We sell garden machinery to private households and want our own robotic lawn mower for mulching domestic lawns.
Our customers already have the boundary wire and charging dock described below, and both stay in use.

1. Volume is 40,000 a year. It is a middle-priced product: cost matters, but so does a long life outdoors.
2. Cutting width is 280 mm. Cutting height must be adjustable from 25 to 50 mm by phone over the home network.
3. It must mow for 65 minutes on one charge.
4. It must be no larger than 800 x 600 x 330 mm and no heavier than 17 kg.
5. It must climb and descend slopes of 40% and travel at 0.4 m/s or more.
6. It must follow the wire and drive itself on to the dock. The dock's level tongue is 100 mm wide and 40 mm thick, and ends 55 mm behind the mower's foremost point. On its top face are two contacts, 62 mm apart, 152 ± 1 mm above the ground. They supply 42 V at up to 3 A.
7. It lives outdoors all season, in rain, sun and wet clippings. Protection is IP56.
8. It must meet EN 50636-2-107. It has to notice a knock from any side and being lifted, and it needs a stop control on top. Blades must stop within 2 seconds of a lift or a stop command.
9. It should slow down for obstacles ahead before touching them, and go home when it rains.
10. Owners change the blades without tools. Blades that hit a stone must not wreck the machine.
11. One person carries it by one handhold. Picking it up there must stop the blades first.
12. Its state must be visible from across the garden, and basic commands must work without a phone.

The designer's answer:

**What the slope and the knock ask for**

I take 15 kg as the working mass, or 147 N. On a 40% slope the weight pulls back with 0.371 of itself, and I allow 0.093 for rolling in grass. That is 147 × 0.464 = 68 N. At 0.51 m/s the mower carries ½ × 15 × 0.51² = 1.95 J into whatever it hits.

**Rear drive, casters in front**

Two driven wheels with free casters turn on the spot, so no steering gear is needed. The question is which end drives. I estimate the centre of mass at 85 mm from the driven axle and 145 mm high, with 324 mm between axle and caster contacts.

- Rear drive: going uphill, the driven wheels carry 0.85 of the weight and need a grip of 0.464 / 0.85 = 0.55.
- The same layout turned round, driving at the front, with the casters trailing 380 mm behind the axle: the driven wheels carry only 0.58 and need 0.80, which wet grass won't give.

Rear drive wins. Going downhill it needs about 0.54 with the grass's full drag, and 0.371 / 0.519 = 0.72 without it.

The disc sits 150 mm ahead of the axle, with the battery behind it. The casters swing within 75 mm of their stems, and the shield's edge is 80 mm from those stems, so they clear it.

**A sealed tub under a floating hood**

A sprung bar across the nose would feel only frontal knocks and would need separate lift sensors. Instead the whole hood floats on four posts. It gives 9 mm every way and rises 10 mm.

Since a moving hood can't be the seal, the drives and the main electronics sit in a tub with its own lid, held by twelve screws on a silicone seal. Magnets in the post plungers are read through the closed floors of their wells, so no moving part or wire passes the lid there. Two more sensors read a magnet under the hood and tell the direction of a knock.

Foam buffers take the last 6 mm. If they absorbed all 1.95 J, the mean force would be 1.95 / 0.006 = 325 N. The peak is higher, but all four buffers share a straight knock. With the hood pushed fully back, about 4 mm remains between wheel arch and tyre.

**Wheel drives**

Each wheel needs 68 / 2 × 0.128 = 4.4 N m. A 36 V, 30 W brushless motor with an 81:1 planetary gearbox gives 5 N m rated and 10 N m peak at 38 rpm. At a 128 mm radius that is 0.51 m/s, and the output is 5 × 3.98 = 20 W.

A 12 mm stainless shaft runs in two 6001 bearings, so the gearbox carries torque only. With three times a static wheel load of 54 N, acting 34.5 mm outside the circlip groove, bending there is 5,600 / 149 = 38 MPa. Side forces and the groove's notch effect aren't in that, so fatigue is still to be worked out. A 5 x 40 mm cross pin drives the plastic hub. At 10 N m it presses on the slot with about 5.5 MPa.

Shorted windings don't hold the mower at a standstill on a slope, which asks 147 × 0.371 / 2 × 0.128 / 81 = 0.043 N m of each motor. So each has a spring-applied brake of 0.1 N m behind its windings, in a case 26 mm longer. At the wheel that makes 8.1 N m, within the gearbox's peak.

**Swinging blades**

A fixed steel bar 280 x 40 x 3 mm would hold about 54 J at 2,400 rpm, all of it available to a stone. A 3.6 g swinging blade holds under 2 J and folds back. So there are three of them, with tips at a 140 mm radius and 35 m/s. At full travel speed each blade advances 510 / (40 × 3) = 4.3 mm.

The motor gives 0.33 N m, or 83 W at this speed. The blades hang on hardened pins. A ring with keyholes traps them and is released by two thumbs.

The shield round them is open at front and rear to let grass in. Thirteen tines, 4 mm wide, stand across each opening, and their gaps of 11 mm stop a test finger where it is 12 mm thick. Its tapered tip enters them, and the blades pass 8.5 mm behind the shield's outer face. If one tine took the drives' rated 2 × 5 / 0.128 = 78 N at its tip, the plain 3 mm wall would see about 150 MPa at the tine's root, too much for glass-filled PP. A rib behind each tine makes it 4.7 mm deep there and brings that down to about 61 MPa.

The motor stands in a closed cup. If a fifth of its 100 W becomes heat, a 3 mm plastic floor under its 23 cm² face would need a difference of some 85 K to pass it. Aluminium needs under 1 K, so the cup is die-cast.

**Raising the disc level**

A pivoting arm 200 mm long would tilt 3.6° at either end of the 25 mm range, putting one side of the cut 17.5 mm higher than the other. Two 8 mm rods keep the disc level.

An M8 x 1.25 screw lifts the carriage. Its lead angle is 3.2°, so it holds without power. With a friction of 0.18 in the thread and under the screw, the gearmotor's 0.35 N m gives about 190 N against a moving weight of some 22 N. The weight hangs 95 mm from the rods, and guides 65 mm long keep the side force to 22 × 95 / 65 = 32 N. At 100 rpm the full 40 mm takes 19 s. A rubber bellows seals the moving cup to the tub.

**Energy and the dock**

Ten 18650 cells hold 83 Wh. Over 65 minutes that allows a mean draw of 77 W, so the blades can't run at full load throughout. The wheel brakes take about 3 W of it, with their coils held at half voltage once they are open.

The bumper's opening leaves 11 mm on each side of the tongue. Bronze leaves behind it are lifted 0.8 to 2.8 mm by the dock's contacts. Their flat part reaches only 2 mm over the tongue's end.

**Materials and processes at 40,000 a year**

This volume pays for injection moulds, so nearly every housing piece is moulded, with walls mostly 2.5 to 3.5 mm and draft on the drawn faces.

- Hood panels: ASA, for sunlight.
- Tub, lid, shield and drive wheels: glass-filled PP, which takes up little water.
- Axle housings, caster forks and blade disc: glass-filled PA6, for stiffness.
- Carriage: acetal, because it slides.
- Shafts, screw and nut are turned. Blades and contacts are stamped.

Motors, gearboxes, battery, bearings, lip seals, ultrasonic sensors, rain sensor, loudspeaker, vents and connectors are bought.

**Cables**

The main board lies above the battery. It is to carry the radio for the phone, which isn't in the model yet. The blade motor's lead has a loop for the 40 mm of travel. The wheel motors' cases pass the tub's wall with only 0.3 mm to spare all round, so their cables plug into sockets sunk in the cases, from above, once the drives are in. Two cables reach the hood through M12 plugs in the lid, with slack. The stop key opens two switches, each on its own core, so a broken cable also stops the mower. Stop key or lifted post cuts the current of the wheel brakes, shorts the wheel motors and makes the controller brake the disc. A separate circuit shorts the blade motor as the fallback.

**Assembly and service**

Wheel drives and casters go on the tub first. The cutting unit is built on the bench with its lift drive already screwed into the nut, then goes down the rods in one piece. Bellows, disc hub and shield follow from below. Then come boards and battery, the lid with its posts, and the wheels.

The hood is built separately, plugged in and snapped on to the post balls. The grip goes on afterwards, with its hook inside the tub's lug. Disc and blades come last. The battery comes out from below after six screws.

**Check against the brief**

1. Volume: processes suit 40,000 a year. Cost: not costed. Long life outdoors: not shown; wear, weathering and battery ageing are to be tested.
2. Cut: met, 280 mm wide and 20 to 60 mm high. Setting it by phone waits for the radio and is to be tested.
3. 65 minutes: to be tested; it holds only at a mean draw of 77 W or less.
4. Size and mass: met, about 701 x 527 x 295 mm against 800 x 600 x 330, and 15 kg against 17.
5. Speed: met, 0.51 against 0.4 m/s. Slope: torque is met straight uphill, 4.4 against 5 N m; turning and grip are to be tested, and if it slides downhill, the tyres need higher lugs. Uphill the casters keep only about 8% of the weight, so the nose is light. They would lift at (85 × 0.928 - 145 × 0.371) / 145 × 9.81 = 1.7 m/s², so the controller accelerates at 0.5 m/s² at most. If the wheels lock while the mower backs down the slope, its own speed can tip it: the centre of mass need only rise 1.9 mm, which takes 147 × 0.0019 = 0.28 J, and the mower carries that at 0.19 m/s. So with the nose more than 5° up it reverses at 0.15 m/s at most. A tilt sensor on the main board stops the blades at 26°, between the slope's 22° and the arctan (85 / 145) = 30° at which the mower tips back. These limits are to be tested.
6. Dock and wire: the tongue fits, with 4 mm left above it. Where its contacts begin must be asked of the buyer, as the leaves may have to be longer. Contact force and wire following are to be tested.
7. IP56: every opening of the tub has a seal; to be tested.
8. Lift and stop sensing are provided, and knock sensing except at the wheels: their covers stand 263.5 mm from the centre line and the hood 262.5 mm, so a wall alongside meets them first. The arches must stand further out. Stopping is to be tested: with an estimated 0.003 kg m², 2 s takes 0.003 × 251 / 2 = 0.38 N m on average, and shorted windings brake less as the disc slows. So the controller brakes the disc with the motor's 0.7 N m peak, in 0.003 × 251 / 0.7 = 1.1 s. When the pack is full, a resistor on the main board takes the disc's 95 J. The separate circuit shorts the motor if the disc hasn't lost a tenth of its speed after 0.2 s, and after 1.2 s in any case. Whether this fallback keeps to 2 s is to be tested. How far a test finger's tip gets between the tines must be worked out, and the gaps narrowed if it reaches the blades. The shield's edge stands up to 55 mm above the ground, so the standard's probe tests are still to be done. The tines may hold back long grass, and a root hit at full speed may break them, so mowing with them is to be tested.
9. Obstacle and rain sensing: provided; to be tested.
10. Blade change: the ring needs no tool, but working its latches in gloves is to be tested. Stone strikes: to be tested.
11. Carrying: not met at a normal lifting speed; the hood rises 10 mm before the grip lifts the tub. The disc takes 1.1 s to stop, so above 10 / 1.1 = 9 mm/s the tub rises with the blades still turning. So the grip needs a lock that holds until the disc stands, unless the buyer accepts this. The hood turns about its front posts, 391 mm ahead of the rear posts and 469 mm ahead of the grip. So the rear posts have then risen 10 × 391 / 469 = 8.3 mm, short of their stops at 10 mm, and the lug takes the load first. Their sensors must trip before that, and whether the posts stay free of load as the mower swings nose down is to be tested.
12. Commands without a phone: met, by keys and display. Whether the lights can be read across the garden is to be tested.

One trade-off remains. There is no mobile radio, so the phone link ends with the home network.

design.py (build123d, millimetres) builds the pieces and their assembly, and ends with product, the parts list, where each made piece names the folder of its shop programs. Its other words: bodies: what moves as one, the first standing still; joins: how the copies of a body hold; joints: a tree, each at 0 in the pose drawn; stops: copies that meet at the end of a range; loops: pins that close a linkage; couples: gears, screws, belts and cables; rolls: how it runs on the floor; springs: their two ends; cables: drawn only; order: each copy with the way it comes from, and how far; show: about six seconds of the product at work; along: threaded on before the wire is fixed; slings: cloth or cord fast to two bodies; bends: pressed aside as the other moves; yearly: how many are made in a year; spec: the ratings, loads, sizes and flows of such a product; drives: what moves each axis; tools: tool points with their payload. Part 1 of 4:

FILE: design.py
"""Robotic lawn mower, 280 mm cut. The drive axle is at x = 0, the nose points to -x, the mower's left is -y."""
import functools
import math

from build123d import *


# ---------------------------------------------------------------- moulding and screws
WALL, SKIN_DRAFT, DRAFT, LEAST_DRAFT, SEAM = 3, 2, 1, 0.6, 0.3
SHUT_OFF = 8  # lean of the edges along which the parting steps up or down
SCREW_D, SCREW_L, SCREW_HOLE, SCREW_PILOT, BOSS_D = 3.9, 13, 4.5, 3.2, 8  # thread-forming housing screw
SMALL_D, SMALL_L, SMALL_HOLE, SMALL_PILOT, SMALL_BOSS_D = 2.9, 9.5, 3.4, 2.4, 6.4  # thread-forming board screw
PCB, BOARD_HOLE, BOARD_CORNER = 1.6, 3.2, 3

# ---------------------------------------------------------------- hood
# Half outlines are rows of (x, y, corner radius), from the centre line outward.
SHELF_Z, STRIP_TOP_Z, SKIRT_Z = 207, 222, 64
HOOD_PLAN = [(-468, 0, 800), (-456, 118, 28), (-280, 229, 130), (-170, 234.5, 900), (60, 234.5, 0)]  # at SHELF_Z
LIP, STRIP_SET_BACK, STRIP_WALL, GATE_PAD, FASCIA_GATE = 3, 0.3, 2.5, 7, 4.5
# Roof rows: x, crown height, crease y, crease height, fall of the shoulder facet.
ROOF = [(-500, 222, 107, 217.5, 0.18), (-450, 233, 120, 228, 0.22), (-400, 243, 133, 237, 0.26), (-350, 252.5, 146, 245.5, 0.33),
        (-300, 262, 158, 254, 0.41), (-250, 271, 168, 262.5, 0.49), (-200, 279.5, 177, 270.5, 0.55), (-150, 286.5, 185, 277.5, 0.6),
        (-100, 291.5, 192, 283, 0.58), (-50, 294, 197, 286, 0.42), (0, 294, 200, 286, 0.24), (50, 291, 200, 283, 0.15)]
REAR_ROOF = [(-50, 290, 197, 282, 0.14), (0, 294, 200, 286, 0.24), (50, 293, 200, 285, 0.29), (100, 286, 200, 276, 0.32),
             (150, 273, 200, 261, 0.3), (200, 256, 200, 243, 0.3)]
CREASE_BLEND, SHOULDER_R, ROOT_R, SEAM_X = 13, 3.5, 0.8, 0
COMB_R, COMB_RIB = 30, (1.5, 2.8)  # honeycomb under the top shell
REAR_PLAN = [(SEAM_X + SEAM, 0, 0), (SEAM_X + SEAM, 237.5, 0), (181, 237.5, 4.2), (193, 0, 2000)]  # rear wall
REAR_FACET, REAR_SKIRT_Z, REAR_WALL, GRIP = ((138, 256), (180, 205)), 75, 3.5, (150, 42)  # hand slot: width, height
# The ledge seen from the front (y, z at x = 0); it falls toward the nose.
LEDGE, LEDGE_FALL = [(0, 202, 0), (149, 201, 26), (213, 146, 22), (240, 145.5, 40), (275, 140, 0)], 0.05
TRIM_T, FLANGE_T, TRIM_END_X, BUMPER_WALL = 2.5, 2.3, -153, 3.8
TRIM_PLAN = [(-499, 0, 700), (-485, 131, 40), (-345, 223, 150), (-240, 240.5, 300), (-140, 241.5, 0)]
TRIM_INSIDE = [(-437, 0, 300), (-431, 122, 14), (-285, 214, 60), (-140, 220, 0)]
FASCIA_EDGE = [(-500, SHELF_Z, 0), (-297, SHELF_Z, 38), (-227, 110, 0)]  # x, z
SHELL_EDGE = [(-500, STRIP_TOP_Z, 0), (-289, STRIP_TOP_Z, 24), (-211, 110, 0)]
SHELF_EDGE = [(-419, 0, 100), (-415, 96, 20), (-304, 159, 12), (-288, 194, 10), (-253, 202, 4), (-253, 240, 0)]
LENS_HALF, LENS_FIELD = (9, 27), (4.5, 20)  # half widths below and above: of the centre lens, and of the sunk field in it
STRIP_SCREWS = [(-428, 0), *[(x, s * y) for x, y in ((-424, 92), (-343, 149)) for s in (-1, 1)]]
BUMPER_SCREWS = [(x, s * y) for x, y in ((-445, 55), (-440, 110)) for s in (-1, 1)]
SONAR_Y, SONAR_Z, SONAR_X, SONAR_D, SLEEVE_D = 80, 191, -460.5, 15.5, 21
BADGE_X, BADGE_D, BADGE_T, SLOT_X = -353, 110, 1, (-429, -411)
INSERT_AT, INSERT_D, INSERT_H, DIMPLE_D = (-309, 155), 11, 3.4, 20
NOSE_TURN, FLANK_TURN = 6, 58  # of the hood's wall, seen from above
LED_BOARD, LIGHT_HOLES, LED_RAISE = (14, 76), [(3, -18), (3, 18)], 3.5
LED_BOARDS = [(-444, 52, NOSE_TURN), (-408, 127, FLANK_TURN), (-341, 169, FLANK_TURN)]  # on each side: x, y, turn
LEG_BOARD = (209, 173, 79)  # the board behind a strip's slanted leg: y, z, turn
# Bumper stations from the centre line to the wheel arch. Each: top edge (x, y, width of its rim),
# then mouth lip, cheek top, cheek foot and edge of the lower bar (x, y, z).
BUMPER = [((-504, 0, 11), (-502, 0, 160), (-478, 0, 152), (-479, 0, 94), (-507, 0, 86)),
          ((-501.5, 58, 11), (-499.5, 58, 160), (-477, 58, 152), (-478, 58, 94), (-504, 58, 86)),
          ((-495.5, 106, 11), (-493, 105, 160), (-471, 102, 152), (-472, 103, 95), (-496, 107, 86)),
          ((-489, 130, 11), (-483, 127, 155), (-465, 119, 147), (-464, 121, 97), (-487, 132, 86)),
          ((-478, 147, 13), (-466, 141, 132), (-457, 134, 125), (-456, 136, 100), (-474, 152, 87)),
          ((-458, 163, 15), (-448, 155, 115), (-444, 150, 110), (-444, 150, 104), (-455, 171, 92)),
          ((-410, 194, 16), (-412, 195.5, 117), (-412, 195.8, 112), (-412, 196.3, 107), (-413, 200, 102)),
          ((-358, 224, 16), (-360, 225, 116), (-360, 225.5, 111), (-360, 226, 106), (-360, 226.5, 101)),
          ((-299, 244, 18), (-300, 245, 116), (-300, 245.3, 111), (-300, 245.6, 106), (-300, 246, 101)),
          ((-230, 256, 21), (-230, 256.5, 116), (-230, 256.6, 111), (-230, 256.7, 106), (-230, 256.8, 101)),
          ((-153, 262.5, 25), (-153, 262.5, 116), (-153, 262.5, 111), (-153, 262.5, 106), (-153, 262.5, 101))]
BUMPER_BLENDS, SKIRT_BEVEL = (4.5, 3, 1.5, 1.2, 4, 2), (5, 8)
DOCK_HALF, DOCK_Z = 61, (95.5, 157)
DOCK_LAND = [(-493, 159), (-479, 155), (-479, 159.5), (-493, 160)]  # x, z; inside the mouth's lip, which ends 2.5 thick over the opening
ARCH_AT, ARCH_R, ARCH_FALL, ARCH_Y, ARCH_EDGE_R = (13, 112), 163.5, 2, (233, 262.5), 4
ARCH_OPENING = (3, 119, 147)  # x, z, radius
ARCH_SCREWS = [(-100, 225, 243), (144, 225, 224)]  # x, y, top of the tab
TAIL_SCREW, SKID_AT = (-163, 227), (-176, 243)
FOOT_KEY = (-162, 6, 257, 4)  # on the arch's foot: x, length, y of its tip, lean of its sides
TAB_EDGE, TONGUE, GATE_TONGUE_Y = 4.5, 12, 226  # the arch's tabs: rim beside the screw, degrees along the band
DOVETAIL, DOVETAIL_LEAN, DOVETAIL_PLAY = (12, 3, 2.5, 1, 0.6), 4, 0.15  # on the arch's rear end: height, neck, flare, its length and its land
SEAM_SCREWS, SEAM_TAB_Z = [(-13, y) for y in (-165, -60, 60, 165)], 269
# Key deck and rear light
DECK_Z, DECK_X, DECK_HALF = 270, 20, 106
KEY_BOARD, KEY_BOARD_X, KEY_BOARD_Z = (86, 150), 73, 256
KEY_SCREWS = [(KEY_BOARD_X + a * 37, b * 69) for a in (-1, 1) for b in (-1, 1)]
KEYS, KEY_D = [(56, y) for y in (-58, -36, 36, 58)], 14
MATRIX_X, MATRIX = 52, (26, 40)
STOP_X, STOP_KEY, STOP_STEM_Y, STOP_TRAVEL, COLLAR_H = 96, (28, 70), 22, 1.5, 7
RAIN_AT, RAIN_D = (74, 93), 14
TAIL_LIGHT_X, TAIL_LIGHT, TAIL_BOARD = 158, (9, 160), (143, 40, 229)  # a board on each side: x, y, top face

# ---------------------------------------------------------------- wheels
WHEEL_R, LUG_H, LUGS, TYRE_Y, RIM_R, COVER_R, POCKETS = 128, 9, 20, (223, 258), 106, 99, 5
CASTER_X, CASTER_Y, CASTER_R, CASTER_W, TRAIL = -352, 107, 45, 36, 28

# ---------------------------------------------------------------- hood posts
POSTS = [(x, s * y) for x, y in ((-296, 92), (95, 138)) for s in (-1, 1)]
BALL_Z, BALL_D, SOCKET_D, SOCKET_Z = 244, 12, 16.5, (239, 252)
HOOD_LIFT, POST_TILT = 10, 18  # the hood lifts, and gives 9 every way at a bump as its posts bend
BUMP_MAGNET_AT, BUMP_MAGNET_Z, BUMP_PEG_D = (-186, 0), 254.5, 12
BUMP_SENSORS = [(6.5, 0), (0, 6.5)]  # on their board, beside the magnet's axis
# Four foam buffers on the lid end the hood's way, straight or turning, in rings under its roof: x, y, foot
BUFFERS = [(x, s * y, z) for x, y, z in ((-281, 132, 224), (38, 138, 250)) for s in (-1, 1)]
BUFFER_D, BUFFER_H, BUFFER_SPIGOT, BUFFER_PLAY = 31, 20, 11, 3
CLIP_AT, CLIP_Z = (-242, -174), 243  # screw of the clip that holds the front cable
POST_WELL_Z, POST_SCREW, SENSOR_Z, SENSOR_BOARD = 165, 23, 160, (56, 20)
CAP_T, COIL_Z, COIL_D, COIL_WIRE, SPIGOT = 3, (201, 229), 15, 2.5, 7
PLUNGER_D, PLUNGER_FOOT, LIFT_SPRING = 14, 2.5, (22, 1)

# ---------------------------------------------------------------- chassis
TUB_WALL, FLOOR_Z, NOSE_FLOOR_Z, STEP_X, RIM_Z = 3.5, 88, 108, -264, 172
TUB_PLAN = [(-388, 0, 0), (-388, 116, 30), (-292, 163, 40), (150, 163, 22), (150, 0, 0)]  # at FLOOR_Z
EAR_Z, LID_Z, TOWER_Z, TOWER, SEAL_H = 168, 192, 252, (-124, 0, 176, 136, 25), 3.2
LID_SCREWS = [(x, s * y) for x, y in ((-398, 72), (-262, 173), (-150, 173), (-46, 173), (110, 173), (160, 70)) for s in (-1, 1)]
HOOD_SOCKETS, SOCKET_HOLE, VENT_AT, VENT_HOLE = [(-350, 0), (5, 100)], 16.2, (-250, 0), 12.2  # M12 sockets for the lights and the keys
BAY, BAY_Z, PACK, PACK_SOCKET = (90, 0, 84, 160, 6), 140, (79.6, 155.6, 48), (12, 6, 6)
BAY_SCREWS = [(BAY[0] + a * 30, b * 92) for a in (-1, 1) for b in (-1, 1)] + [(BAY[0] + a * 51.5, 0) for a in (-1, 1)]
BAY_HOLE, BAY_HOLE_D, GASKET_T, PAD = (104, -68), 16, 1.5, (50, 100, 4)
HANDLE_X, HANDLE_W, HANDLE_Z = 176, 114, 142  # lug on the tub's rear wall that the grip carries it by
GRIP_BAR, GRIP_Z = (172.5, 0, 25, 224, 8), (110, HANDLE_Z - HOOD_LIFT, 190)  # levels: lower edge, top, ends of the legs
GRIP_LEG_X, GRIP_LEG_Y = 174, 100
GRIP_HOOK = (80, 21, 30)  # width, height, lean of its ends; it stands inside the lug, clear of it by the hood's way
MAIN_BOARD, MAIN_AT = (110, 228), (86, 0, 153)
MAIN_SCREWS = [(MAIN_AT[0] + x, s * y) for x, y in ((-34, 24.5), (-34, 73), (38, 61)) for s in (-1, 1)]
FRONT_BOARD, FRONT_AT, FRONT_HOLES = (40, 160), (-354, 0, 120), 100
NOSE_PAD_X, HOLDER, CONTACT_Y, CONTACT_Z, CONTACT_T = -389.4, (-424, 100, 94, 156), 31, 140, 0.76
AXLE_SEAT_Y, AXLE_SCREW, GEAR_D, GEAR_PCD, GEAR_Y, MOTOR_Y, BRAKE_Y, GEAR_RATIO = 164.5, 27, 52, 44, 108, 48, 22, 81
AXLE_PAD_Y, AXLE_BOSS_Y, AXLE_BEARINGS, HOUSING_END = AXLE_SEAT_Y - 0.1, 174.5, (172, 198), 216
STEM_BEARINGS, STEM_TUBE_Z, FORK_Z = (108, 128), 146, 104

# ---------------------------------------------------------------- cutting unit; drawn at a cutting height of 40
DISC_X, CUT_Z, CUT_TRAVEL, CUT_R = -150, 40, 20, 140
BLADES, PIN_R, PIN_D, BLADE, BLADE_T, BLADE_BEVEL = 3, 112, 6, (38, 19), 0.76, 20
DISC_R, DISC_TOP, HUB_SCREW_R, RING_Z, RING_TURN = 123, 53, 16, (37.1, 39.6), 10
CUP_R, CUP_Z, MOTOR_Z, MOTOR_PCD = 45, (76, 203), 85, 40
SHIELD_R, SHIELD_Z, SHIELD_DROP, SHIELD_SCREW_R = 148.5, 73.5, 10, 34
GUARD_Z, MOUTH_Z, MOUTH_HALF = CUT_Z - 5, CUT_Z + 7, 95  # the shield's wall reaches below the blades, but for two mouths that let the grass through
TINE_W, TINE_PITCH = 4, 6  # tines across the mouths: width, degrees from one to the next
WELL_R, WELL_Z, BELLOWS_SCREW_R = 70, 128, 63.5
CARRIAGE_SCREWS = [-135, -25, 25, 135]
LIFT_X, LIFT_FACE_Z, LIFT_FOOT, LIFT_PITCH, LIFT_TOP = 95, 163, (26, 104), 1.25, 240
RODS, ROD_D, ROD_Z, GUIDE_Z = [(LIFT_X, -49), (LIFT_X, 49)], 8, (110, 247), (152, 217)  # in line with the nut, whose push can't cock the guides
ROD_BOSS_Z = GUIDE_Z[0] - CUT_TRAVEL
NUT_D, NUT_H, NUT_FLANGE = 12, 11, 2


# ================================================================ shapes that many pieces use
def slope(degrees):
    return math.tan(math.radians(degrees))


def polar(r, degrees, at=(0, 0)):
    return at[0] + r * math.cos(math.radians(degrees)), at[1] + r * math.sin(math.radians(degrees))


def both_sides(half):
    """A whole outline from its half on the +y side."""
    whole = list(half) + [(x, -y, r) for x, y, r in reversed(half) if y]
    return [(x, y, r) for x, y, r in whole if y or r]


def outline(corners, grow=0, at=Plane.XY):
    """A face from (u, v) or (u, v, radius) corners, offset outward by grow."""
    points = [Vector(c[0], c[1]) for c in corners]
    hand = math.copysign(1, sum(a.cross(b).Z for a, b in zip(points, points[1:] + points[:1])))
    runs = []
    for k, corner in enumerate(corners):
        before, after = (points[k] - points[k - 1]).normalized(), (points[(k + 1) % len(points)] - points[k]).normalized()
        n1, n2 = (Vector(t.Y, -t.X) * hand for t in (before, after))
        tip = points[k] + (n1 + n2) * (grow / (1 + n1.dot(n2)))
        turn = math.atan2(before.cross(after).Z, before.dot(after))
        radius = corner[2] if len(corner) > 2 else 0
        if radius:
            radius = max(radius + math.copysign(1, turn * hand) * grow, 0.3)
            reach, inward = radius * math.tan(abs(turn) / 2), (after - before).normalized()
            runs.append((tip - before * reach, tip + inward * radius * (1 / math.cos(turn / 2) - 1), tip + after * reach))
        else:
            runs.append((tip,))
    edges = []
    for run, following in zip(runs, runs[1:] + runs[:1]):
        run, start = [at.from_local_coords(p) for p in run], at.from_local_coords(following[0])
        edges += [Edge.make_three_point_arc(*run)] * (len(run) == 3) if len(run) == 3 else []
        edges.append(Edge.make_line(run[-1], start))
    return Face(Wire(edges))


def prism(corners, z0, z1, draft=0, grow=0, at=Plane.XY, true_at=None):
    """The outline from z0 to z1. It has its size at true_at (or z0), and shrinks upward by the draft."""
    level = z0 if true_at is None else true_at
    low, high = (outline(corners, grow - (z - level) * slope(draft), at.offset(z)) for z in (z0, z1))
    return Solid.make_loft([low.outer_wire(), high.outer_wire()], ruled=True) if draft else Solid.extrude(low, at.z_dir * (z1 - z0))


def oblong(x, y, long, wide, r=0):
    return [(x + a * long / 2, y + b * wide / 2, r) for a, b in ((-1, -1), (1, -1), (1, 1), (-1, 1))]


def post(x, y, z0, z1, d, draft=0):
    """A round column that is d across at z0, and swells toward z1 by the draft."""
    far, base = d + 2 * abs(z1 - z0) * slope(draft), Plane((x, y, z0), (1, 0, 0), (0, 0, math.copysign(1, z1 - z0)))
    return Solid.make_cone(d / 2, far / 2, abs(z1 - z0), base) if draft else Solid.make_cylinder(d / 2, abs(z1 - z0), base)


def pilot(x, y, mouth, floor, small=False):
    """The cored hole for a thread-forming screw."""
    return post(x, y, mouth, floor, SMALL_PILOT if small else SCREW_PILOT, -LEAST_DRAFT)


def boss(x, y, tip, root, floor, small=False):
    """A screw boss from its tip to its root, cored to the level floor."""
    return post(x, y, tip, root, SMALL_BOSS_D if small else BOSS_D, LEAST_DRAFT).cut(pilot(x, y, tip, floor, small))


def level_edges(shape, z):
    return [edge for edge in shape.edges() if all(abs(edge.position_at(t).Z - z) < 0.01 for t in (0, 0.3, 0.6, 1))]


def rounded(body, z, radius):
    """The body with a radius on its edges at the level z."""
    return body.fillet(radius, level_edges(body, z))


def creases(shape, hollow=True, least=30):
    """The sharp inside, or outside, corners of a shape, where its faces turn by more than least degrees."""
    met = {}
    for face in shape.faces():
        for edge in face.edges():
            met.setdefault(edge, []).append((face.normal_at(edge.position_at(0.5)), edge))
    pairs = [(*pair[0], pair[1][0]) for pair in met.values() if len(pair) == 2]
    return [edge for a, edge, b in pairs if a.get_angle(b) > least and (a.cross(b).dot(edge.tangent_at(0.5)) < 0) == hollow]


def section(points):
    """A half section (r, z) or (r, z, radius) to revolve about z."""
    return outline(points, at=Plane.XZ)


def across(corners, half=300, grow=0):
    """A side outline (x, z) drawn through the whole width."""
    return prism(corners, -half, half, grow=grow, at=Plane.XZ)


def blended(points, sizes):
    """Edges along the points, with each inner corner blended over its size."""
    edges, last = [], points[0]
    for before, corner, after, size in zip(points, points[1:], points[2:], sizes):
        a, b = (corner + (p - corner).normalized() * min(size, 0.42 * (p - corner).length) for p in (before, after))
        edges += [Edge.make_line(last, a), Edge.make_bezier(a, corner, b)]
        last = b
    return edges + [Edge.make_line(last, points[-1])]


def between(rows, steps):
    """More rows of numbers between the given ones, on curves that never overshoot them."""
    rates = [[v - u for u, v in zip(a, b)] for a, b in zip(rows, rows[1:])]
    leans = [rates[0], *([2 * p * q / (p + q) if p * q > 0 else 0 for p, q in zip(a, b)] for a, b in zip(rates, rates[1:])), rates[-1]]
    return [[(1 + 2 * t) * (1 - t) ** 2 * a + t * (1 - t) ** 2 * p + t * t * (3 - 2 * t) * b + t * t * (t - 1) * q
             for a, b, p, q in zip(rows[k], rows[k + 1], leans[k], leans[k + 1])]
            for k in range(len(rates)) for t in (i / steps for i in range(steps))] + [list(rows[-1])]


# ================================================================ the hood's outer bodies
@functools.cache
def roof(rear=False, depth=0):
    """All that lies under the roof, or under a skin that far inside it."""
    wires = []
    for x, crown, crease_y, crease_z, fall in REAR_ROOF if rear else ROOF:
        crown, crease_z, edge = crown - depth * 1.01, crease_z - depth * 1.04, 250
        eave = crease_z - fall * (edge - crease_y) - depth * (math.hypot(1, fall) - 1.04) * 2
        apex = Vector(x, 0, 2 * crown - crease_z)
        sides = []
        for s in (-1, 1):
            crease, end = Vector(x, s * crease_y, crease_z), Vector(x, s * edge, eave)
            inner, outer = (crease + (p - crease).normalized() * CREASE_BLEND for p in (apex, end))
            sides.append((inner, [Edge.make_bezier(inner, crease, outer), Edge.make_line(outer, end), Edge.make_line(end, (x, s * edge, 40))]))
        floor = Edge.make_line((x, -edge, 40), (x, edge, 40))
        wires.append(Wire([Edge.make_bezier(sides[0][0], apex, sides[1][0]), *sides[1][1], floor, *sides[0][1][::-1]]))
    return Solid.make_loft(wires)


def roof_z(x, y, rear=False, depth=0):
    return max(p.Z for p, _ in roof(rear, depth).find_intersection_points(Axis((x, y, 0), (0, 0, 1))))


@functools.cache
def hood_wall(grow, z0=100, z1=310):
    return prism(both_sides(HOOD_PLAN), z0, z1, SKIN_DRAFT, grow, true_at=SHELF_Z)


def ledge_front(lift=0, x=0):
    half = [(0, LEDGE[0][1], 3000), *LEDGE[1:], (LEDGE[-1][0], 40, 0)]
    return outline(half + [(-y, z, r) for y, z, r in half[:0:-1]], lift, Plane((x, 0, x * LEDGE_FALL), (0, 1, 0), (1, 0, 0)))


@functools.cache
def under_ledge(lift=0):
    """All that lies under the ledge, or under a skin that far above it."""
    return Solid.extrude(ledge_front(lift, -540), Vector(1, 0, LEDGE_FALL) * 420)


def ledge_z(x, y):
    return max(p.Z for p, _ in under_ledge().find_intersection_points(Axis((x, y, 0), (0, 0, 1))))


def under_edge(edge, grow=0):
    return across([*edge, (edge[0][0], edge[-1][1], 0)], grow=grow)


def horseshoe(x, z, r, foot=40):
    """The side outline of a wheel arch: a round top on two legs that spread by the draft."""
    left, right = polar(r, 180 - 1.5, (x, z)), polar(r, 1.5, (x, z))
    spread = (left[1] - foot) * slope(1.5)
    feet = (right[0] + spread, foot), (left[0] - spread, foot)
    return Wire([Edge.make_three_point_arc(left, (x, z + r), right), Edge.make_line(right, feet[0]), Edge.make_line(*feet), Edge.make_line(feet[1], left)])


def arch_body(grow, y0, y1, foot=40):
    """The arch's band on the +y side, filled, from y0 to y1."""
    radius = lambda y: ARCH_R + grow - ARCH_FALL * (y - ARCH_Y[0]) / (ARCH_Y[1] - ARCH_Y[0])
    return Solid.make_loft([Plane.XZ.offset(-y) * horseshoe(*ARCH_AT, radius(y), foot) for y in (y0, y1)], ruled=True)


def outboard_of(y):
    """All beyond a plane that leans by the draft, and lies at y over the arch."""
    return prism([(y + (ARCH_AT[1] + ARCH_R - z) * slope(LEAST_DRAFT), z) for z in (300, 20)] + [(280, 20), (280, 300)], -200, 200, at=Plane.YZ)


def arch_rooms():
    room = arch_body(SEAM, ARCH_Y[0] - 2, 270, 30)
    return [room, room.mirror(Plane.XZ)]


def socket_seat(x, y):
    """The tube that takes a post's rubber socket, with a stop in its middle."""
    tube = post(x, y, SOCKET_Z[0], 300, SOCKET_D + 4, LEAST_DRAFT).cut(post(x, y, SOCKET_Z[0], 300, SOCKET_D + 0.1, -LEAST_DRAFT))
    return [tube, post(x, y, SOCKET_Z[1], 300, 9, LEAST_DRAFT).cut(post(x, y, SOCKET_Z[1], 300, 6, -LEAST_DRAFT))]


def buffer_ring(x, y, z):
    bore = BUFFER_D + 2 * BUFFER_PLAY
    return post(x, y, z + 2, 300, bore + 3.6, LEAST_DRAFT).cut(post(x, y, z + 2, 300, bore, -LEAST_DRAFT))


def hood_tubes(posts, buffers):
    return [*(tube for x, y in posts for tube in socket_seat(x, y)), *(buffer_ring(*place) for place in buffers)]


def under_roof(room, tubes):
    """The room inside a shell, less tubes that hang from its roof. Their roots have a small radius, as a larger one would sink the gloss face."""
    old = set(room.edges())
    room = room.cut(*tubes)
    return room.fillet(ROOT_R, [edge for edge in creases(room, hollow=False) if edge not in old])


def rounded_shoulder(body, radius):
    """Rounds the edges where the roof meets the upright walls."""
    upright = [f for f in body.faces() if 0.01 < f.normal_at().Z < 0.1]
    on_top = {e for f in body.faces() if f.normal_at().Z > 0.3 for e in f.edges()}
    return body.fillet(radius, [e for f in upright for e in f.edges() if e in on_top])


def honeycomb():
    """Ribs under the roof, round the bump magnet; they keep clear of the front sockets."""
    (thick, high), pitch = COMB_RIB, COMB_R * math.sqrt(3)
    cells = [(BUMP_MAGNET_AT[0] + 1.5 * COMB_R * i, pitch * (j + i % 2 / 2)) for i in range(-4, 4) for j in range(-3, 3)]
    cells = [[polar(COMB_R, 60 * k, cell) for k in range(6)] for cell in cells if abs(cell[1]) < (135 if cell[0] > -250 else 30)]
    grid = (Sketch() + [outline(cell, thick / 2) for cell in cells]).cut(*[outline(cell, -thick / 2) for cell in cells])
    return Solid.extrude(Pos(0, 0, 220) * grid.face(), (0, 0, 80)).cut(roof(depth=WALL + high))


@functools.cache
def insert_z():
    """The floor of the dimples beside the badge."""
    return round(roof_z(*INSERT_AT) - 3.5)


# ================================================================ hood pieces, drawn in place
def make_top_shell():
    front = across([(-600, 0), (SEAM_X, 0), (SEAM_X, 400), (-600, 400)])
    outside = rounded_shoulder(roof() & hood_wall(LIP) & front, SHOULDER_R)
    inserts = [(INSERT_AT[0], s * INSERT_AT[1]) for s in (-1, 1)]
    seats = [(x, y, STRIP_TOP_Z) for x, y in STRIP_SCREWS] + [(x, y, SEAM_TAB_Z) for x, y in SEAM_SCREWS]
    seats += [(ARCH_SCREWS[0][0], s * ARCH_SCREWS[0][1], ARCH_SCREWS[0][2]) for s in (-1, 1)] + [(*CLIP_AT, CLIP_Z)]
    with BuildPart() as room:
        add(under_roof(rounded_shoulder(roof(depth=WALL) & hood_wall(LIP - WALL, 90), WALL / 2), hood_tubes(POSTS[:2], BUFFERS[:2])))
        add(honeycomb(), mode=Mode.SUBTRACT)
        add([boss(x, y, z, 300, roof_z(x, y) - WALL - 0.8) for x, y, z in seats], mode=Mode.SUBTRACT)
        add([post(x, y, insert_z() - WALL, 300, DIMPLE_D - 4, 30) & post(x, y, 200, 300, DIMPLE_D + 8, 1) for x, y in inserts], mode=Mode.SUBTRACT)
        # a peg holds the bump magnet close over the lid
        low = BUMP_MAGNET_Z + 7.5
        web = across([(-22, 300), (-22, low + 11), (-5, low), (5, low), (22, low + 11), (22, 300)]) & prism(oblong(0, 0, 43, 1.3), low, 290, -LEAST_DRAFT)
        magnet_seat = post(*BUMP_MAGNET_AT, BUMP_MAGNET_Z, 300, BUMP_PEG_D, LEAST_DRAFT).fuse(*[Pos(BUMP_MAGNET_AT) * Rot(0, 0, a) * web for a in (45, 135)])
        add(magnet_seat.cut(post(*BUMP_MAGNET_AT, BUMP_MAGNET_Z, BUMP_MAGNET_Z + 3, 8.16), post(*BUMP_MAGNET_AT, BUMP_MAGNET_Z, 300, 7, -LEAST_DRAFT)), mode=Mode.SUBTRACT)
    with BuildPart() as shell:
        add(outside)
        add(room.part, mode=Mode.SUBTRACT)
        add(under_edge(SHELL_EDGE), mode=Mode.SUBTRACT)
        add(under_ledge(SEAM), mode=Mode.SUBTRACT)
        add(arch_rooms(), mode=Mode.SUBTRACT)
        # the badge's recess, and the short groove in front of it
        add(post(BADGE_X, 0, 230, 300, BADGE_D + 2 * SEAM).cut(roof(depth=BADGE_T - 0.2)), mode=Mode.SUBTRACT)
        add(prism(oblong(sum(SLOT_X) / 2, 0, SLOT_X[1] - SLOT_X[0], 3.5, 1.5), 225, 260).cut(roof(depth=1.6)), mode=Mode.SUBTRACT)
        for x, y in inserts:
            add(post(x, y, insert_z(), insert_z() + 8, INSERT_D + 2, 42), mode=Mode.SUBTRACT)
            add(post(x, y, insert_z() - WALL, insert_z(), 5), mode=Mode.SUBTRACT)
    return shell.part


def make_badge():
    with BuildPart() as badge:
        add(post(BADGE_X, 0, 230, 300, BADGE_D) & roof(depth=-0.4))
        add(roof(depth=BADGE_T - 0.2), mode=Mode.SUBTRACT)
    return badge.part


def make_shell_insert():
    with BuildPart() as insert:
        revolve(section([(0, -5), (2.1, -5), (2.55, -4.4), (2.55, 0), (INSERT_D / 2, 0), (INSERT_D / 2, INSERT_H, 1.2), (0, INSERT_H)]), Axis.Z)
    return insert.part


def light_places():
    """The boards behind the strips, from the foot of the left leg round the nose to that of the right. Their LEDs shine along -x."""
    (x0, z0, _), (x1, z1, _) = FASCIA_EDGE[1:]
    y, z, turn = LEG_BOARD
    x, lean = x0 + (x1 - x0) * (z - z0) / (z1 - z0), math.degrees(math.atan2(z0 - z1, x1 - x0))
    leg = lambda s: Pos(x, s * y, z) * Rot(0, lean, 0) * Pos(0, 0, LED_RAISE) * Rot(0, 0, -s * turn)
    level = lambda s: [Pos(x, s * y, SHELF_Z + LED_RAISE) * Rot(0, 0, -s * turn) for x, y, turn in LED_BOARDS]
    return [leg(-1), *level(-1)[::-1], *level(1), leg(1)]


def tail_light_places():
    x, y, z = TAIL_BOARD
    return [Pos(x, s * y, z - PCB) * Rot(0, 0, 180) for s in (1, -1)]


def led_screws(places):
    return [place * Pos(hole) for place in places for hole in LIGHT_HOLES]


def leg_screws():
    return led_screws([light_places()[0], light_places()[-1]])


def sonar_bores():
    return [Plane.YZ * post(s * SONAR_Y, SONAR_Z, -500, SONAR_X + 12, SLEEVE_D) for s in (-1, 1)]


@functools.cache
def fascia_blank():
    """The fascia before its slide opens the two sensor holes. Its shelf carries the light boards, and runs down the strips' legs."""
    shelf = SHELF_Z - 2.5
    spacer = [(0, SHELF_Z - 1), (8.4, SHELF_Z - 1), (8.4, SHELF_Z), (7.1, SHELF_Z, 1.2), (6.75, STRIP_TOP_Z - 2), (0, STRIP_TOP_Z - 2)]
    with BuildPart() as room:
        add(hood_wall(-WALL, 90) & under_edge(FASCIA_EDGE, shelf - SHELF_Z))
        fillet([edge for edge in creases(room.part, hollow=False) if edge.center().Z > FASCIA_EDGE[-1][1] + 5], 1.25)
        add([boss(x, y, 176, SHELF_Z, shelf) for x, y in BUMPER_SCREWS], mode=Mode.SUBTRACT)
        add([prism(oblong(x - 17, y, 28, 1.3), 170, SHELF_Z, -LEAST_DRAFT) for x, y in BUMPER_SCREWS], mode=Mode.SUBTRACT)
    with BuildPart() as fascia:
        add(hood_wall(0) & under_edge(FASCIA_EDGE))
        add(room.part, mode=Mode.SUBTRACT)
        add(prism(both_sides(SHELF_EDGE + [(-100, 240, 0)]), 110, 230, LEAST_DRAFT, true_at=SHELF_Z) & hood_wall(-WALL - 0.6), mode=Mode.SUBTRACT)
        add(under_ledge(), mode=Mode.SUBTRACT)
        # hollow spacers carry the light strips' ears; the screws' heads sit inside them
        for x, y in STRIP_SCREWS:
            add(Pos(x, y) * Solid.revolve(section(spacer), 360, Axis.Z))
            add([rounded(post(x, y, STRIP_TOP_Z - 4.5, shelf, 9, 1.5), STRIP_TOP_Z - 4.5, 0.7), post(x, y, shelf, STRIP_TOP_Z, SCREW_HOLE)], mode=Mode.SUBTRACT)
        for x, y, z in (screw.position for screw in led_screws(light_places()[1:-1])):
            add(post(x, y, z, SHELF_Z, SMALL_BOSS_D, DRAFT))
            add(pilot(x, y, z, shelf, True), mode=Mode.SUBTRACT)
        for x, y, z in ((screw * Pos(0, 0, -LED_RAISE / 2)).position for screw in leg_screws()):
            seat = prism(oblong(x, y, 8, SMALL_BOSS_D, 2), z - 15, z + 15, DRAFT, true_at=z) & under_edge(FASCIA_EDGE, LED_RAISE)
            add(seat.cut(under_edge(FASCIA_EDGE, -1)))
    return fascia.part


def make_fascia():
    with BuildPart() as fascia:
        add(fascia_blank())
        add(sonar_bores(), mode=Mode.SUBTRACT)
        add([screw * post(0, 0, 1, -SMALL_L, SMALL_PILOT) for screw in leg_screws()], mode=Mode.SUBTRACT)
    return fascia.part


def lens_room(grow, halves=LENS_HALF):
    """The centre lens seen from the front: wider above than below."""
    low, high = halves
    flare = (high - low) / (STRIP_TOP_Z - SHELF_Z)
    half = [(low - 3 * flare, SHELF_Z - 3), (high + 3 * flare, STRIP_TOP_Z + 3)]
    return prism(half + [(-y, z) for y, z in half[::-1]], -500, -440, grow=grow, at=Plane.YZ)


@functools.cache
def light_band():
    """The wall that the two light strips and the centre lens are cut from."""
    band = hood_wall(-STRIP_SET_BACK).cut(hood_wall(-STRIP_SET_BACK - STRIP_WALL, 90, 320)) & under_edge(SHELL_EDGE, -SEAM)
    return band.cut(under_edge(FASCIA_EDGE, 0.1)).cut(under_ledge(SEAM))


def strip_ear(x, y, turn):
    """A flat ear from the strip's top edge to its screw, with a pad for the gate."""
    tongue = Pos(x, y) * Rot(0, 0, -turn) * prism([(-60, -7), (6, -6, 5), (6, 6, 5), (-60, 7)], STRIP_TOP_Z - 2, STRIP_TOP_Z - SEAM)
    ear = (tongue & hood_wall(-STRIP_SET_BACK - 1)).fuse(post(x, y, STRIP_TOP_Z - 1, STRIP_TOP_Z, BOSS_D))
    ear = ear.fuse(post(*polar(GATE_PAD, 180 - turn, (x, y)), STRIP_TOP_Z - 1, STRIP_TOP_Z, 3))
    return ear.cut(post(x, y, SHELF_Z, STRIP_TOP_Z, SCREW_HOLE))


@functools.cache
def make_right_light_strip():
    with BuildPart() as strip:
        add(light_band() & prism(oblong(-350, 150, 400, 300), 100, 300))
        add(lens_room(SEAM), mode=Mode.SUBTRACT)
        add([strip_ear(*STRIP_SCREWS[2], NOSE_TURN), strip_ear(*STRIP_SCREWS[4], FLANK_TURN)])
    return strip.part


def make_left_light_strip():
    with BuildPart() as strip:
        add(make_right_light_strip().mirror(Plane.XZ))
    return strip.part


def make_centre_lens():
    with BuildPart() as lens:
        add(light_band() & lens_room(0))
        add(lens_room(0, LENS_FIELD).cut(hood_wall(-STRIP_SET_BACK - 0.3)), mode=Mode.SUBTRACT)
        add(lens_room(0, (0.4, 0.6)).cut(hood_wall(-STRIP_SET_BACK - 0.6)), mode=Mode.SUBTRACT)
        add(strip_ear(*STRIP_SCREWS[0], 0))
        # a pocket for the stub of the fascia's gate
        add(post(STRIP_SCREWS[0][0] - FASCIA_GATE, 0, STRIP_TOP_Z - 1.5, STRIP_TOP_Z - 2, 5, 5), mode=Mode.SUBTRACT)
    return lens.part


def make_sensor_sleeve():
    """Rubber sleeve that keeps the sensor's ringing off the fascia."""
    r, seat = SLEEVE_D / 2 + 0.25, SONAR_D / 2 - 0.2
    with BuildPart() as sleeve:
        revolve(section([(seat, 0.3), (seat + 1, 0.3), (seat + 1.3, 0.8), (r - 0.4, 0.8), (r, 0.3), (r, -5), (r + 1.2, -5), (r + 1.2, -7), (seat, -7)]), Axis.Z)
    return sleeve.part


def make_sonar():
    with BuildPart() as sonar:
        revolve(section([(0, 0.3), (SONAR_D / 2, 0.3, 0.5), (SONAR_D / 2, -7), (10, -7), (10, -19), (4, -19), (4, -23), (0, -23)]), Axis.Z)
    return sonar.part


def bumper_rails():
    """For each station, the points of the outer skin from the rim to the skirt, and those of the inner skin."""
    rows = between([[v for p in station for v in p] for station in BUMPER], 3)
    nets = []
    for k, row in enumerate(rows):
        lip, cheek, foot, bar = (Vector(*row[i:i + 3]) for i in (3, 6, 9, 12))
        before, after = rows[max(k - 1, 0)], rows[min(k + 1, len(rows) - 1)]
        inward = Vector(1, 0) if k == 0 else Vector(0, -1) if row is rows[-1] else Vector(after[13] - before[13], before[12] - after[12]).normalized()
        top, rim = (Vector(p.X, p.Y, ledge_z(p.X, p.Y)) for p in (Vector(*row[:2]), Vector(*row[:2]) + inward * row[2]))
        bevel = Vector(bar.X, bar.Y, SKIRT_Z + SKIRT_BEVEL[1])
        nets.append([rim, top, lip, cheek, foot, bar, bevel, bevel + inward * SKIRT_BEVEL[0] - Vector(0, 0, SKIRT_BEVEL[1])])
    nets = [[Vector(p.X, -p.Y, p.Z) for p in net] for net in nets[:0:-1]] + nets
    out = []
    for k, net in enumerate(nets):
        inner = []
        for i, p in enumerate(net):
            along = nets[min(k + 1, len(nets) - 1)][i] - nets[max(k - 1, 0)][i]
            normals = [(net[j + 1] - net[j]).cross(along).normalized() for j in (i - 1, i) if 0 <= j < len(net) - 1]
            shift = (normals[0] + normals[-1]) * (BUMPER_WALL / max(1 + normals[0].dot(normals[-1]), 1))
            if i < 2:  # the rim is thicker, for the trim's seat
                shift += Vector(0, 0, (TRIM_T + FLANGE_T + 0.3 - BUMPER_WALL) / normals[0].Z)
            inner.append(p + (Vector(0, shift.Y, shift.Z) if k in (0, len(nets) - 1) else shift))
        out.append((net, inner))
    return out


@functools.cache
def bumper_blank():
    """The bumper as cavity and core leave it, before the top slide forms the trim's seat and the screw holes."""
    wires = []
    for outer, inner in bumper_rails():
        skins = blended(outer, BUMPER_BLENDS), blended(inner, [1.5] * len(BUMPER_BLENDS))
        wires.append(Wire([*skins[0], Edge.make_line(outer[-1], inner[-1]), *skins[1][::-1], Edge.make_line(inner[0], outer[0])]))
    with BuildPart() as bumper:
        add(Solid.make_loft(wires))
        flange = prism(both_sides(TRIM_PLAN), 100, 260, grow=-1.2) & under_ledge(-1) & across([(-600, 0), (TRIM_END_X, 0), (TRIM_END_X, 300), (-600, 300)])
        add(flange.cut(under_ledge(-TRIM_T - FLANGE_T)).cut(prism(both_sides(TRIM_INSIDE), 90, 270)))
        # where the ledge levels out the flange is thicker and runs out to the wall
        for s in (-1, 1):
            pad = prism(both_sides(TRIM_PLAN), 100, 260, grow=9) & under_ledge(-TRIM_T - 0.7) & prism(oblong(-380, s * 210, 140, 25), 90, 270)
            add(pad.cut(under_ledge(-TRIM_T - FLANGE_T - 1)).cut(prism(both_sides(TRIM_INSIDE), 90, 270)))
        add(across(DOCK_LAND, 2 * DOCK_HALF) & prism(oblong(0, DOCK_Z[1], 2 * DOCK_HALF + 4, 20), -500, -470, 2, at=Plane.YZ, true_at=-479))
        add(prism(oblong(0, sum(DOCK_Z) / 2, 2 * DOCK_HALF, DOCK_Z[1] - DOCK_Z[0], 1.5), -520, -460, 2, at=Plane.YZ, true_at=-480), mode=Mode.SUBTRACT)
    return bumper.part


def ledge_screws():
    """x, y and the level of each screw's head under the bumper's flange."""
    places = BUMPER_SCREWS + [(TAIL_SCREW[0], s * TAIL_SCREW[1]) for s in (-1, 1)]
    return [(x, y, round(ledge_z(x, y) - TRIM_T - 1.9, 1)) for x, y in places]


def trim_seat():
    return prism(both_sides(TRIM_PLAN), 100, 260, -DRAFT, SEAM, true_at=150).cut(under_ledge(-TRIM_T))


def bumper_screw_seats():
    return [post(x, y, z, z + 3.4, SCREW_HOLE).fuse(post(x, y, z, 40, 8.4, 0.5)) for x, y, z in ledge_screws()]


def foot_key():
    """The plan of the key by which the bumper holds an arch's foot when its skid snags."""
    x, long, tip, lean = FOOT_KEY
    return [(x + s * (long / 2 + depth * slope(lean)), tip - depth) for s, depth in ((-1, 10), (1, 10), (1, 0), (-1, 0))]


def bumper_notches():
    """They take the arches' keys, in the inner edge of the skirt."""
    notch = prism(foot_key(), 40, SKIRT_Z + 2 * SKIRT_BEVEL[1], LEAST_DRAFT, SEAM, true_at=SKIRT_Z)
    return [notch, notch.mirror(Plane.XZ)]


def make_bumper():
    with BuildPart() as bumper:
        add(bumper_blank())
        add(trim_seat(), mode=Mode.SUBTRACT)
        add(bumper_screw_seats() + bumper_notches(), mode=Mode.SUBTRACT)
    return bumper.part


def make_ledge_trim():
    with BuildPart() as trim:
        add(prism(both_sides(TRIM_PLAN), 100, 260, -DRAFT, true_at=150) & under_ledge())
        add(under_ledge(-TRIM_T), mode=Mode.SUBTRACT)
        add(prism(both_sides(TRIM_INSIDE), 90, 270), mode=Mode.SUBTRACT)
        add(prism(oblong(TRIM_END_X + 50, 0, 100, 600), 90, 270), mode=Mode.SUBTRACT)
        add([post(x, y, z, z + 10, SCREW_HOLE) for x, y, z in ledge_screws()], mode=Mode.SUBTRACT)
    return trim.part


def under_level(z, y):
    """All under a level that falls outward by the draft, and lies at z at y."""
    return prism([(v, z + (y - v) * slope(LEAST_DRAFT)) for v in (200, 280)] + [(280, 0), (200, 0)], -250, 250, at=Plane.YZ)


def arch_tongue(start, end, y):
    """A wedge between two angles about the arch's centre, in which the band runs on inboard as far as y."""
    return prism([ARCH_AT, polar(200, start, ARCH_AT), polar(200, end, ARCH_AT)], -ARCH_Y[0] - 5, -y, SHUT_OFF, at=Plane.XZ, true_at=-y)


def arch_tab(x, y, reach):
    """The plan of a tab, from the band out past its screw."""
    tip, inboard, outboard = x - math.copysign(7, reach), y - TAB_EDGE, ARCH_Y[0]
    plan = [(tip, inboard), (x + reach, inboard), (x + reach, outboard), (tip + math.copysign(outboard - inboard, reach) * slope(SHUT_OFF), outboard)]
    return prism(plan, 100, 300).cut(arch_body(-1, 200, 240, 30))


def arch_dovetail(slot=False):
    """It ties the arch's rear end to the rear cover, and slides up into a slot in that cover's skirt."""
    high, neck, flare, run, land = DOVETAIL
    top, play = REAR_SKIRT_Z + high, DOVETAIL_PLAY * slot
    x = REAR_PLAN[2][0] + (SHELF_Z - top) * slope(SKIN_DRAFT)
    y = ARCH_Y[0] + (ARCH_AT[1] + ARCH_R - REAR_SKIRT_Z) * slope(LEAST_DRAFT)
    plan = [(x - 15, y), (x - 15, y - neck), (x - land - run, y - neck), (x - land, y - neck - flare), (x + 5, y - neck - flare), (x + 5, y)]
    body = prism(plan, REAR_SKIRT_Z - 1, top + 2 * play, DOVETAIL_LEAN, play, true_at=top)
    if slot:
        return body
    side = prism([(x - 20, 60), (x, 60), (x, top), (x - 20, top)], -y - 5, -y + 15, DRAFT, at=Plane.XZ, true_at=-y)
    return (body & side).cut(outboard_of(ARCH_Y[0]), arch_body(-WALL, ARCH_Y[0] - 16, 270, 30))

@functools.cache
def arch_blank():
    """The arch as cavity and core leave it, drawn off outward along the axle, before slides form the screw holes and the skid."""
    inboard, outboard = ARCH_Y
    face = lambda inset: prism([(0, 20), (outboard - inset + 1, 20), (outboard - inset - 5.5, 300), (0, 300)], -200, 200, at=Plane.YZ)
    edged = lambda body, radius: body.fillet(radius, [e for e in body.faces().sort_by(Axis.Y)[-1].edges() if e.center().Z > 45])
    x, z, r = ARCH_OPENING
    opening = Solid.make_loft([Plane.XZ.offset(-260 - dy) * horseshoe(x, z, r - dy * slope(DRAFT), 30) for dy in (-25, 10)], ruled=True)
    (x0, y0, z0), (x1, y1, z1), (x2, y2) = *ARCH_SCREWS, TAIL_SCREW
    z2 = ledge_z(x2, y2)
    rise = lambda z: math.degrees(math.asin((z - ARCH_AT[1]) / ARCH_R))
    # tongues of the band run under the shells, and end in tabs for the screws; a fourth at the crown takes the gate
    tongues = [arch_tongue(180, 180 - rise(z0) - TONGUE, y0 - TAB_EDGE).cut(under_level(z0 - WALL, y0)), arch_tongue(0, rise(z1) + TONGUE, y1 - TAB_EDGE).cut(under_level(z1 - WALL, y1)),
               arch_tongue(180, 180 - rise(z2) - TONGUE, y2 - TAB_EDGE).cut(under_ledge()), arch_tongue(88, 92, GATE_TONGUE_Y)]
    skid = [(SKID_AT[0] - 12, inboard), (-150, inboard), (-150, 251), (SKID_AT[0] - 10, 251, 7)]
    with BuildPart() as arch:
        add(edged(arch_body(0, inboard - 15, 270) & face(0), ARCH_EDGE_R))
        add(edged(arch_body(-WALL, inboard - 16, 270, 30) & face(WALL), WALL / 2), mode=Mode.SUBTRACT)
        add(opening, mode=Mode.SUBTRACT)
        add(prism(oblong(0, inboard - 5, 398, 30), 30, 290).cut(outboard_of(inboard), *tongues), mode=Mode.SUBTRACT)
        for x, y, z, reach in ((x0, y0, z0, 30), (x1, y1, z1, -30)):
            add((arch_tab(x, y, reach) & under_level(z, y)).cut(under_level(z - WALL, y)))
        tail_boss = prism([(x2 - 4.2, y2 - TAB_EDGE), (x2 + 4.2, y2 - TAB_EDGE), (x2 + 4, y2 + 4, 3.5), (x2 - 4, y2 + 4, 3.5)], z2 - 2, z2 + 12) & under_level(z2 + 11, y2)
        add((arch_tab(x2, y2, 20) & under_ledge(WALL)).fuse(tail_boss).cut(under_ledge()))
        add(arch_dovetail())
        # a foot under the bumper's tail carries the skid
        add([prism(plan, 50, 80) & under_level(SKIRT_Z + WALL, outboard) & outboard_of(inboard) for plan in (skid, foot_key())])
        add([under_level(SKIRT_Z, outboard), under_level(REAR_SKIRT_Z, outboard) & prism(oblong(120, 240, 200, 100), 20, 100)], mode=Mode.SUBTRACT)
    return arch.part


def arch_skid():
    return post(*SKID_AT, SKIRT_Z - 7, SKIRT_Z + 1, 13, 3)


def arch_cores():
    """What pins take out of the arch: from above the holes of two tabs and the hollow of the skid, from below the pilot of the bumper's screw."""
    foot = ledge_z(*TAIL_SCREW)
    holes = [post(x, y, z - WALL - 0.5, z + 3, SCREW_HOLE, DRAFT) for x, y, z in ARCH_SCREWS]
    return [*holes, post(*SKID_AT, SKIRT_Z - 4.5, SKIRT_Z + WALL + 3, 8.5, 3), pilot(*TAIL_SCREW, foot - 3, foot + 11.5)]


@functools.cache
def make_right_arch():
    with BuildPart() as arch:
        add([arch_blank(), arch_skid()])
        add(arch_cores(), mode=Mode.SUBTRACT)
    return arch.part


def make_left_arch():
    with BuildPart() as arch:
        add(make_right_arch().mirror(Plane.XZ))
    return arch.part


def under_facet(depth=0):
    """All that lies ahead of the slanted facet at the tail."""
    (x0, z0), (x1, z1) = REAR_FACET
    return across([(2 * x0 - x1, 2 * z0 - z1), (2 * x1 - x0, 2 * z1 - z0), (260, 30), (-60, 30), (-60, 2 * z0 - z1)], grow=-depth)


def make_rear_cover():
    plan = both_sides(REAR_PLAN)
    wall = lambda grow, z0: prism([(-40 if x < 10 else x, y, r) for x, y, r in plan], z0, 310, SKIN_DRAFT, grow, true_at=SHELF_Z)
    behind = lambda x: across([(x, 0), (300, 0), (300, 400), (x, 400)])
    deck = lambda grow: rounded(prism(oblong(DECK_X + 100, 0, 200, 2 * DECK_HALF, 14), DECK_Z - grow, 310, -12, grow, true_at=DECK_Z), DECK_Z - grow, WALL / 2 + grow)
    outside = rounded_shoulder(roof(True) & wall(0, REAR_SKIRT_Z) & under_facet() & behind(SEAM_X + SEAM), SHOULDER_R)
    tab_x, tab_y, tab_z = ARCH_SCREWS[1]
    with BuildPart() as room:
        add(roof(True, WALL) & Pos(WALL - REAR_WALL, 0) * wall(-WALL, 50) & under_facet(WALL))
        add(deck(WALL), mode=Mode.SUBTRACT)
        fillet([edge for edge in creases(room.part, hollow=False) if edge.center().Z > REAR_SKIRT_Z and edge.center().X > SEAM_X], WALL / 2)
        add(under_roof(room.part.solid(), hood_tubes(POSTS[2:], BUFFERS[2:])), mode=Mode.REPLACE)
        add([boss(tab_x, s * tab_y, tab_z, 300, tab_z + 20) for s in (-1, 1)], mode=Mode.SUBTRACT)
        add([boss(x, y, KEY_BOARD_Z, DECK_Z, DECK_Z - WALL, True) for x, y in KEY_SCREWS], mode=Mode.SUBTRACT)
        add([boss(x, y, z + PCB, 300, z + 18, True) for x, y, z in (screw.position for screw in led_screws(tail_light_places()))], mode=Mode.SUBTRACT)
        add([boss(GRIP_LEG_X, s * GRIP_LEG_Y, GRIP_Z[2], 300, GRIP_Z[2] + 15) for s in (-1, 1)], mode=Mode.SUBTRACT)
    with BuildPart() as cover:
        add(outside)
        add(deck(0), mode=Mode.SUBTRACT)
        add(room.part, mode=Mode.SUBTRACT)
        add(arch_rooms(), mode=Mode.SUBTRACT)
        add(prism([(-GRIP[0] / 2 - 10, 60), (GRIP[0] / 2 + 10, 60), (GRIP[0] / 2, REAR_SKIRT_Z + GRIP[1], 14), (-GRIP[0] / 2, REAR_SKIRT_Z + GRIP[1], 14)], 150, 220, at=Plane.YZ), mode=Mode.SUBTRACT)
        add([arch_dovetail(slot=True), arch_dovetail(slot=True).mirror(Plane.XZ)], mode=Mode.SUBTRACT)
        # feet that reach under the top shell
        for x, y in SEAM_SCREWS:
            web = across([(SEAM_X - 0.1, SEAM_TAB_Z - WALL), (SEAM_X + 2.2, SEAM_TAB_Z - WALL), (SEAM_X + 2.8, 298), (SEAM_X + SEAM, 298)])
            flare = [(y + s * (8 + (z - SEAM_TAB_Z) * slope(SHUT_OFF)), z) for s, z in ((-1, 260), (1, 260), (1, 300), (-1, 300))]
            add(web & prism(flare, -5, 5, at=Plane.YZ) & roof(True, WALL))
            add(prism([(x - 7, y - 8, 5), (SEAM_X + 1, y - 8), (SEAM_X + 1, y + 8), (x - 7, y + 8, 5)], SEAM_TAB_Z - WALL, SEAM_TAB_Z).cut(post(x, y, 250, 280, SCREW_HOLE)))
        # the stop key's collar, and the openings for keys, display, rain sensor and rear light
        key = oblong(STOP_X, 0, *STOP_KEY, 8)
        add(prism(key, DECK_Z, DECK_Z + COLLAR_H, 2, 5))
        fillet([edge for edge in level_edges(cover.part, DECK_Z) if abs(edge.center().Y) < STOP_KEY[1] / 2 + 6 and abs(edge.center().X - STOP_X) < STOP_KEY[0] / 2 + 6], 1.2)
        add([rounded(prism(key, DECK_Z - WALL, DECK_Z + COLLAR_H - 2, 1, 2.4), DECK_Z + COLLAR_H - 2, 1), prism(key, DECK_Z, DECK_Z + 10, grow=0.25)], mode=Mode.SUBTRACT)
        # two grooves over the mat drain the stop key's well
        add([prism(oblong(STOP_X + 21, s * 15, 12, 2), DECK_Z - WALL, DECK_Z - WALL / 2, 5) for s in (-1, 1)], mode=Mode.SUBTRACT)
        add([post(x, y, DECK_Z - WALL, DECK_Z, KEY_D + 0.8) for x, y in KEYS], mode=Mode.SUBTRACT)
        add(prism(oblong(MATRIX_X, 0, *MATRIX, 3), DECK_Z - WALL, DECK_Z, grow=0.15), mode=Mode.SUBTRACT)
        add(prism(oblong(MATRIX_X, 0, *MATRIX, 3), DECK_Z - WALL, DECK_Z - WALL + 1.2, grow=2.2), mode=Mode.SUBTRACT)
        add(post(*RAIN_AT, DECK_Z - WALL, DECK_Z, RAIN_D + 0.2), mode=Mode.SUBTRACT)
        add(prism(oblong(TAIL_LIGHT_X, 0, *TAIL_LIGHT, 4), 218, 250, DRAFT, 0.2, true_at=234), mode=Mode.SUBTRACT)
    return cover.part


def make_grip():
    """The carrying grip belongs to the hood: a hand raises the hood first, which stops the blades, and then the tub by its lug."""
    low, top, end = GRIP_Z
    legs = [(GRIP_LEG_X, s * GRIP_LEG_Y) for s in (-1, 1)]
    wide, high, lean = GRIP_HOOK
    front = lambda z: GRIP_BAR[0] - GRIP_BAR[2] / 2 + (z - low) * slope(DRAFT)
    root, back, tip = top - WALL / 2, front(top) + WALL, top + high
    hook = [(front(root), root), (back + WALL, root), (back + WALL, top), (back, top, 1.25), (back - high * slope(DRAFT), tip, 1), (front(tip), tip, 1)]
    with BuildPart() as grip:
        add(prism(oblong(*GRIP_BAR), low, top, DRAFT))
        add([post(x, y, end + 1.5, top - 1, 14, DRAFT) for x, y in legs])
        fillet(level_edges(grip.part, top), 1.25)
        # the front wall rises into the lug as a hook: carried nose down, the tub hangs on it
        add(across(hook) & prism(oblong(back, 0, wide, wide), root, tip + 1, lean, true_at=top))
        add(rounded(prism(oblong(*GRIP_BAR), low, top - WALL, DRAFT, -WALL), top - WALL, WALL / 2), mode=Mode.SUBTRACT)
        for x, y in legs:
            add([rounded(post(x, y, end - WALL, top - WALL, 9, DRAFT), end - WALL, 0.7), post(x, y, end - WALL, end, SCREW_HOLE), post(x, y, end, end + 1.5, BOSS_D + 0.3, 15)], mode=Mode.SUBTRACT)
    return grip.part


def make_rear_lens():
    """Rear light."""
    window = oblong(TAIL_LIGHT_X, 0, *TAIL_LIGHT, 4)
    with BuildPart() as lens:
        add(prism(window, 217, 260, DRAFT, true_at=234) & under_facet())
        add(prism(window, 217, 260, DRAFT, 2.5, true_at=234) & under_facet(WALL))
        # a cove along the root of the rear flange
        root = max((edge for edge in creases(lens.part) if edge.geom_type == GeomType.LINE), key=lambda edge: edge.center().X).center()
        fall = (REAR_FACET[0][1] - REAR_FACET[1][1]) / (REAR_FACET[1][0] - REAR_FACET[0][0])
        cove = [(0, 0, 0.9), (0.8, -0.8 * fall, 0), (-1, -1, 0), (-1.2 * slope(DRAFT), 1.2, 0)]
        add(across([(root.X + x, root.Z + z, r) for x, z, r in cove], TAIL_LIGHT[1] / 2 - 4))
        add(under_facet(WALL + 1.8), mode=Mode.SUBTRACT)
        hollow = prism(oblong(TAIL_LIGHT_X, 0, TAIL_LIGHT[0], TAIL_LIGHT[1] - 2), 200, 260, DRAFT, -1.8, true_at=234) & under_facet(1.8)
        add(hollow.fillet(0.9, [edge for edge in hollow.edges() if edge.center().Z > 201]), mode=Mode.SUBTRACT)
    return lens.part


# ---------------------------------------------------------------- key deck
SWITCH_H, SWITCH_GAP, PILLAR_D = 7.4, 0.5, 10
MAT_Z, SWITCH_TOP = DECK_Z - WALL - 1.5, KEY_BOARD_Z + SWITCH_H
SPRING_SEAT = (5.3, 10, 1)  # washer ISO 7089 M5: seats the stop key's spring, and ends the key's travel over the housing's pillar
SPRING_SEAT_Z = DECK_Z - WALL + SPRING_SEAT[2]
HOUSING_WALL = (1.1, 3.6)  # its inner and outer face, beyond the key board's edge
BEAD_Z, BEAD_EDGE, BEAD_LEAN, BEAD_SQUEEZE = MAT_Z - 2.5, 0.5, 12, 0.9  # sealing bead under the mat


def make_keypad():
    """Clear silicone mat: four keys, and the lid of the key housing. It is stretched over the bosses."""
    top, plan, middle = DECK_Z - WALL, oblong(KEY_BOARD_X, 0, *KEY_BOARD, BOARD_CORNER), sum(HOUSING_WALL) / 2
    with BuildPart() as mat:
        add(prism(oblong(KEY_BOARD_X, 0, KEY_BOARD[0] + 8, KEY_BOARD[1] + 8, 7), MAT_Z, top))
        # a bead, drawn free, seals on the housing's rim, and stays on it where the deck bows between the screws
        add(prism(plan, BEAD_Z, MAT_Z, -BEAD_LEAN, middle + BEAD_EDGE / 2).cut(prism(plan, BEAD_Z, MAT_Z, BEAD_LEAN, middle - BEAD_EDGE / 2)))
        for x, y in KEYS:
            add(post(x, y, top, DECK_Z + 3, KEY_D, -2))
            add(post(x, y, MAT_Z, DECK_Z + 1, KEY_D - 2.4, -2), mode=Mode.SUBTRACT)
            add(post(x, y, SWITCH_TOP + SWITCH_GAP, DECK_Z + 1, 3.6, 2))
        add([post(STOP_X, s * STOP_STEM_Y, SWITCH_TOP + SWITCH_GAP, MAT_Z, 3.6, 2) for s in (-1, 1)])
        add(post(STOP_X, 0, top, SPRING_SEAT_Z - 0.2, SPRING_SEAT[0] - 0.1, -2))
        add([post(x, y, MAT_Z, top, SMALL_BOSS_D - 0.3) for x, y in KEY_SCREWS], mode=Mode.SUBTRACT)
    return mat.part
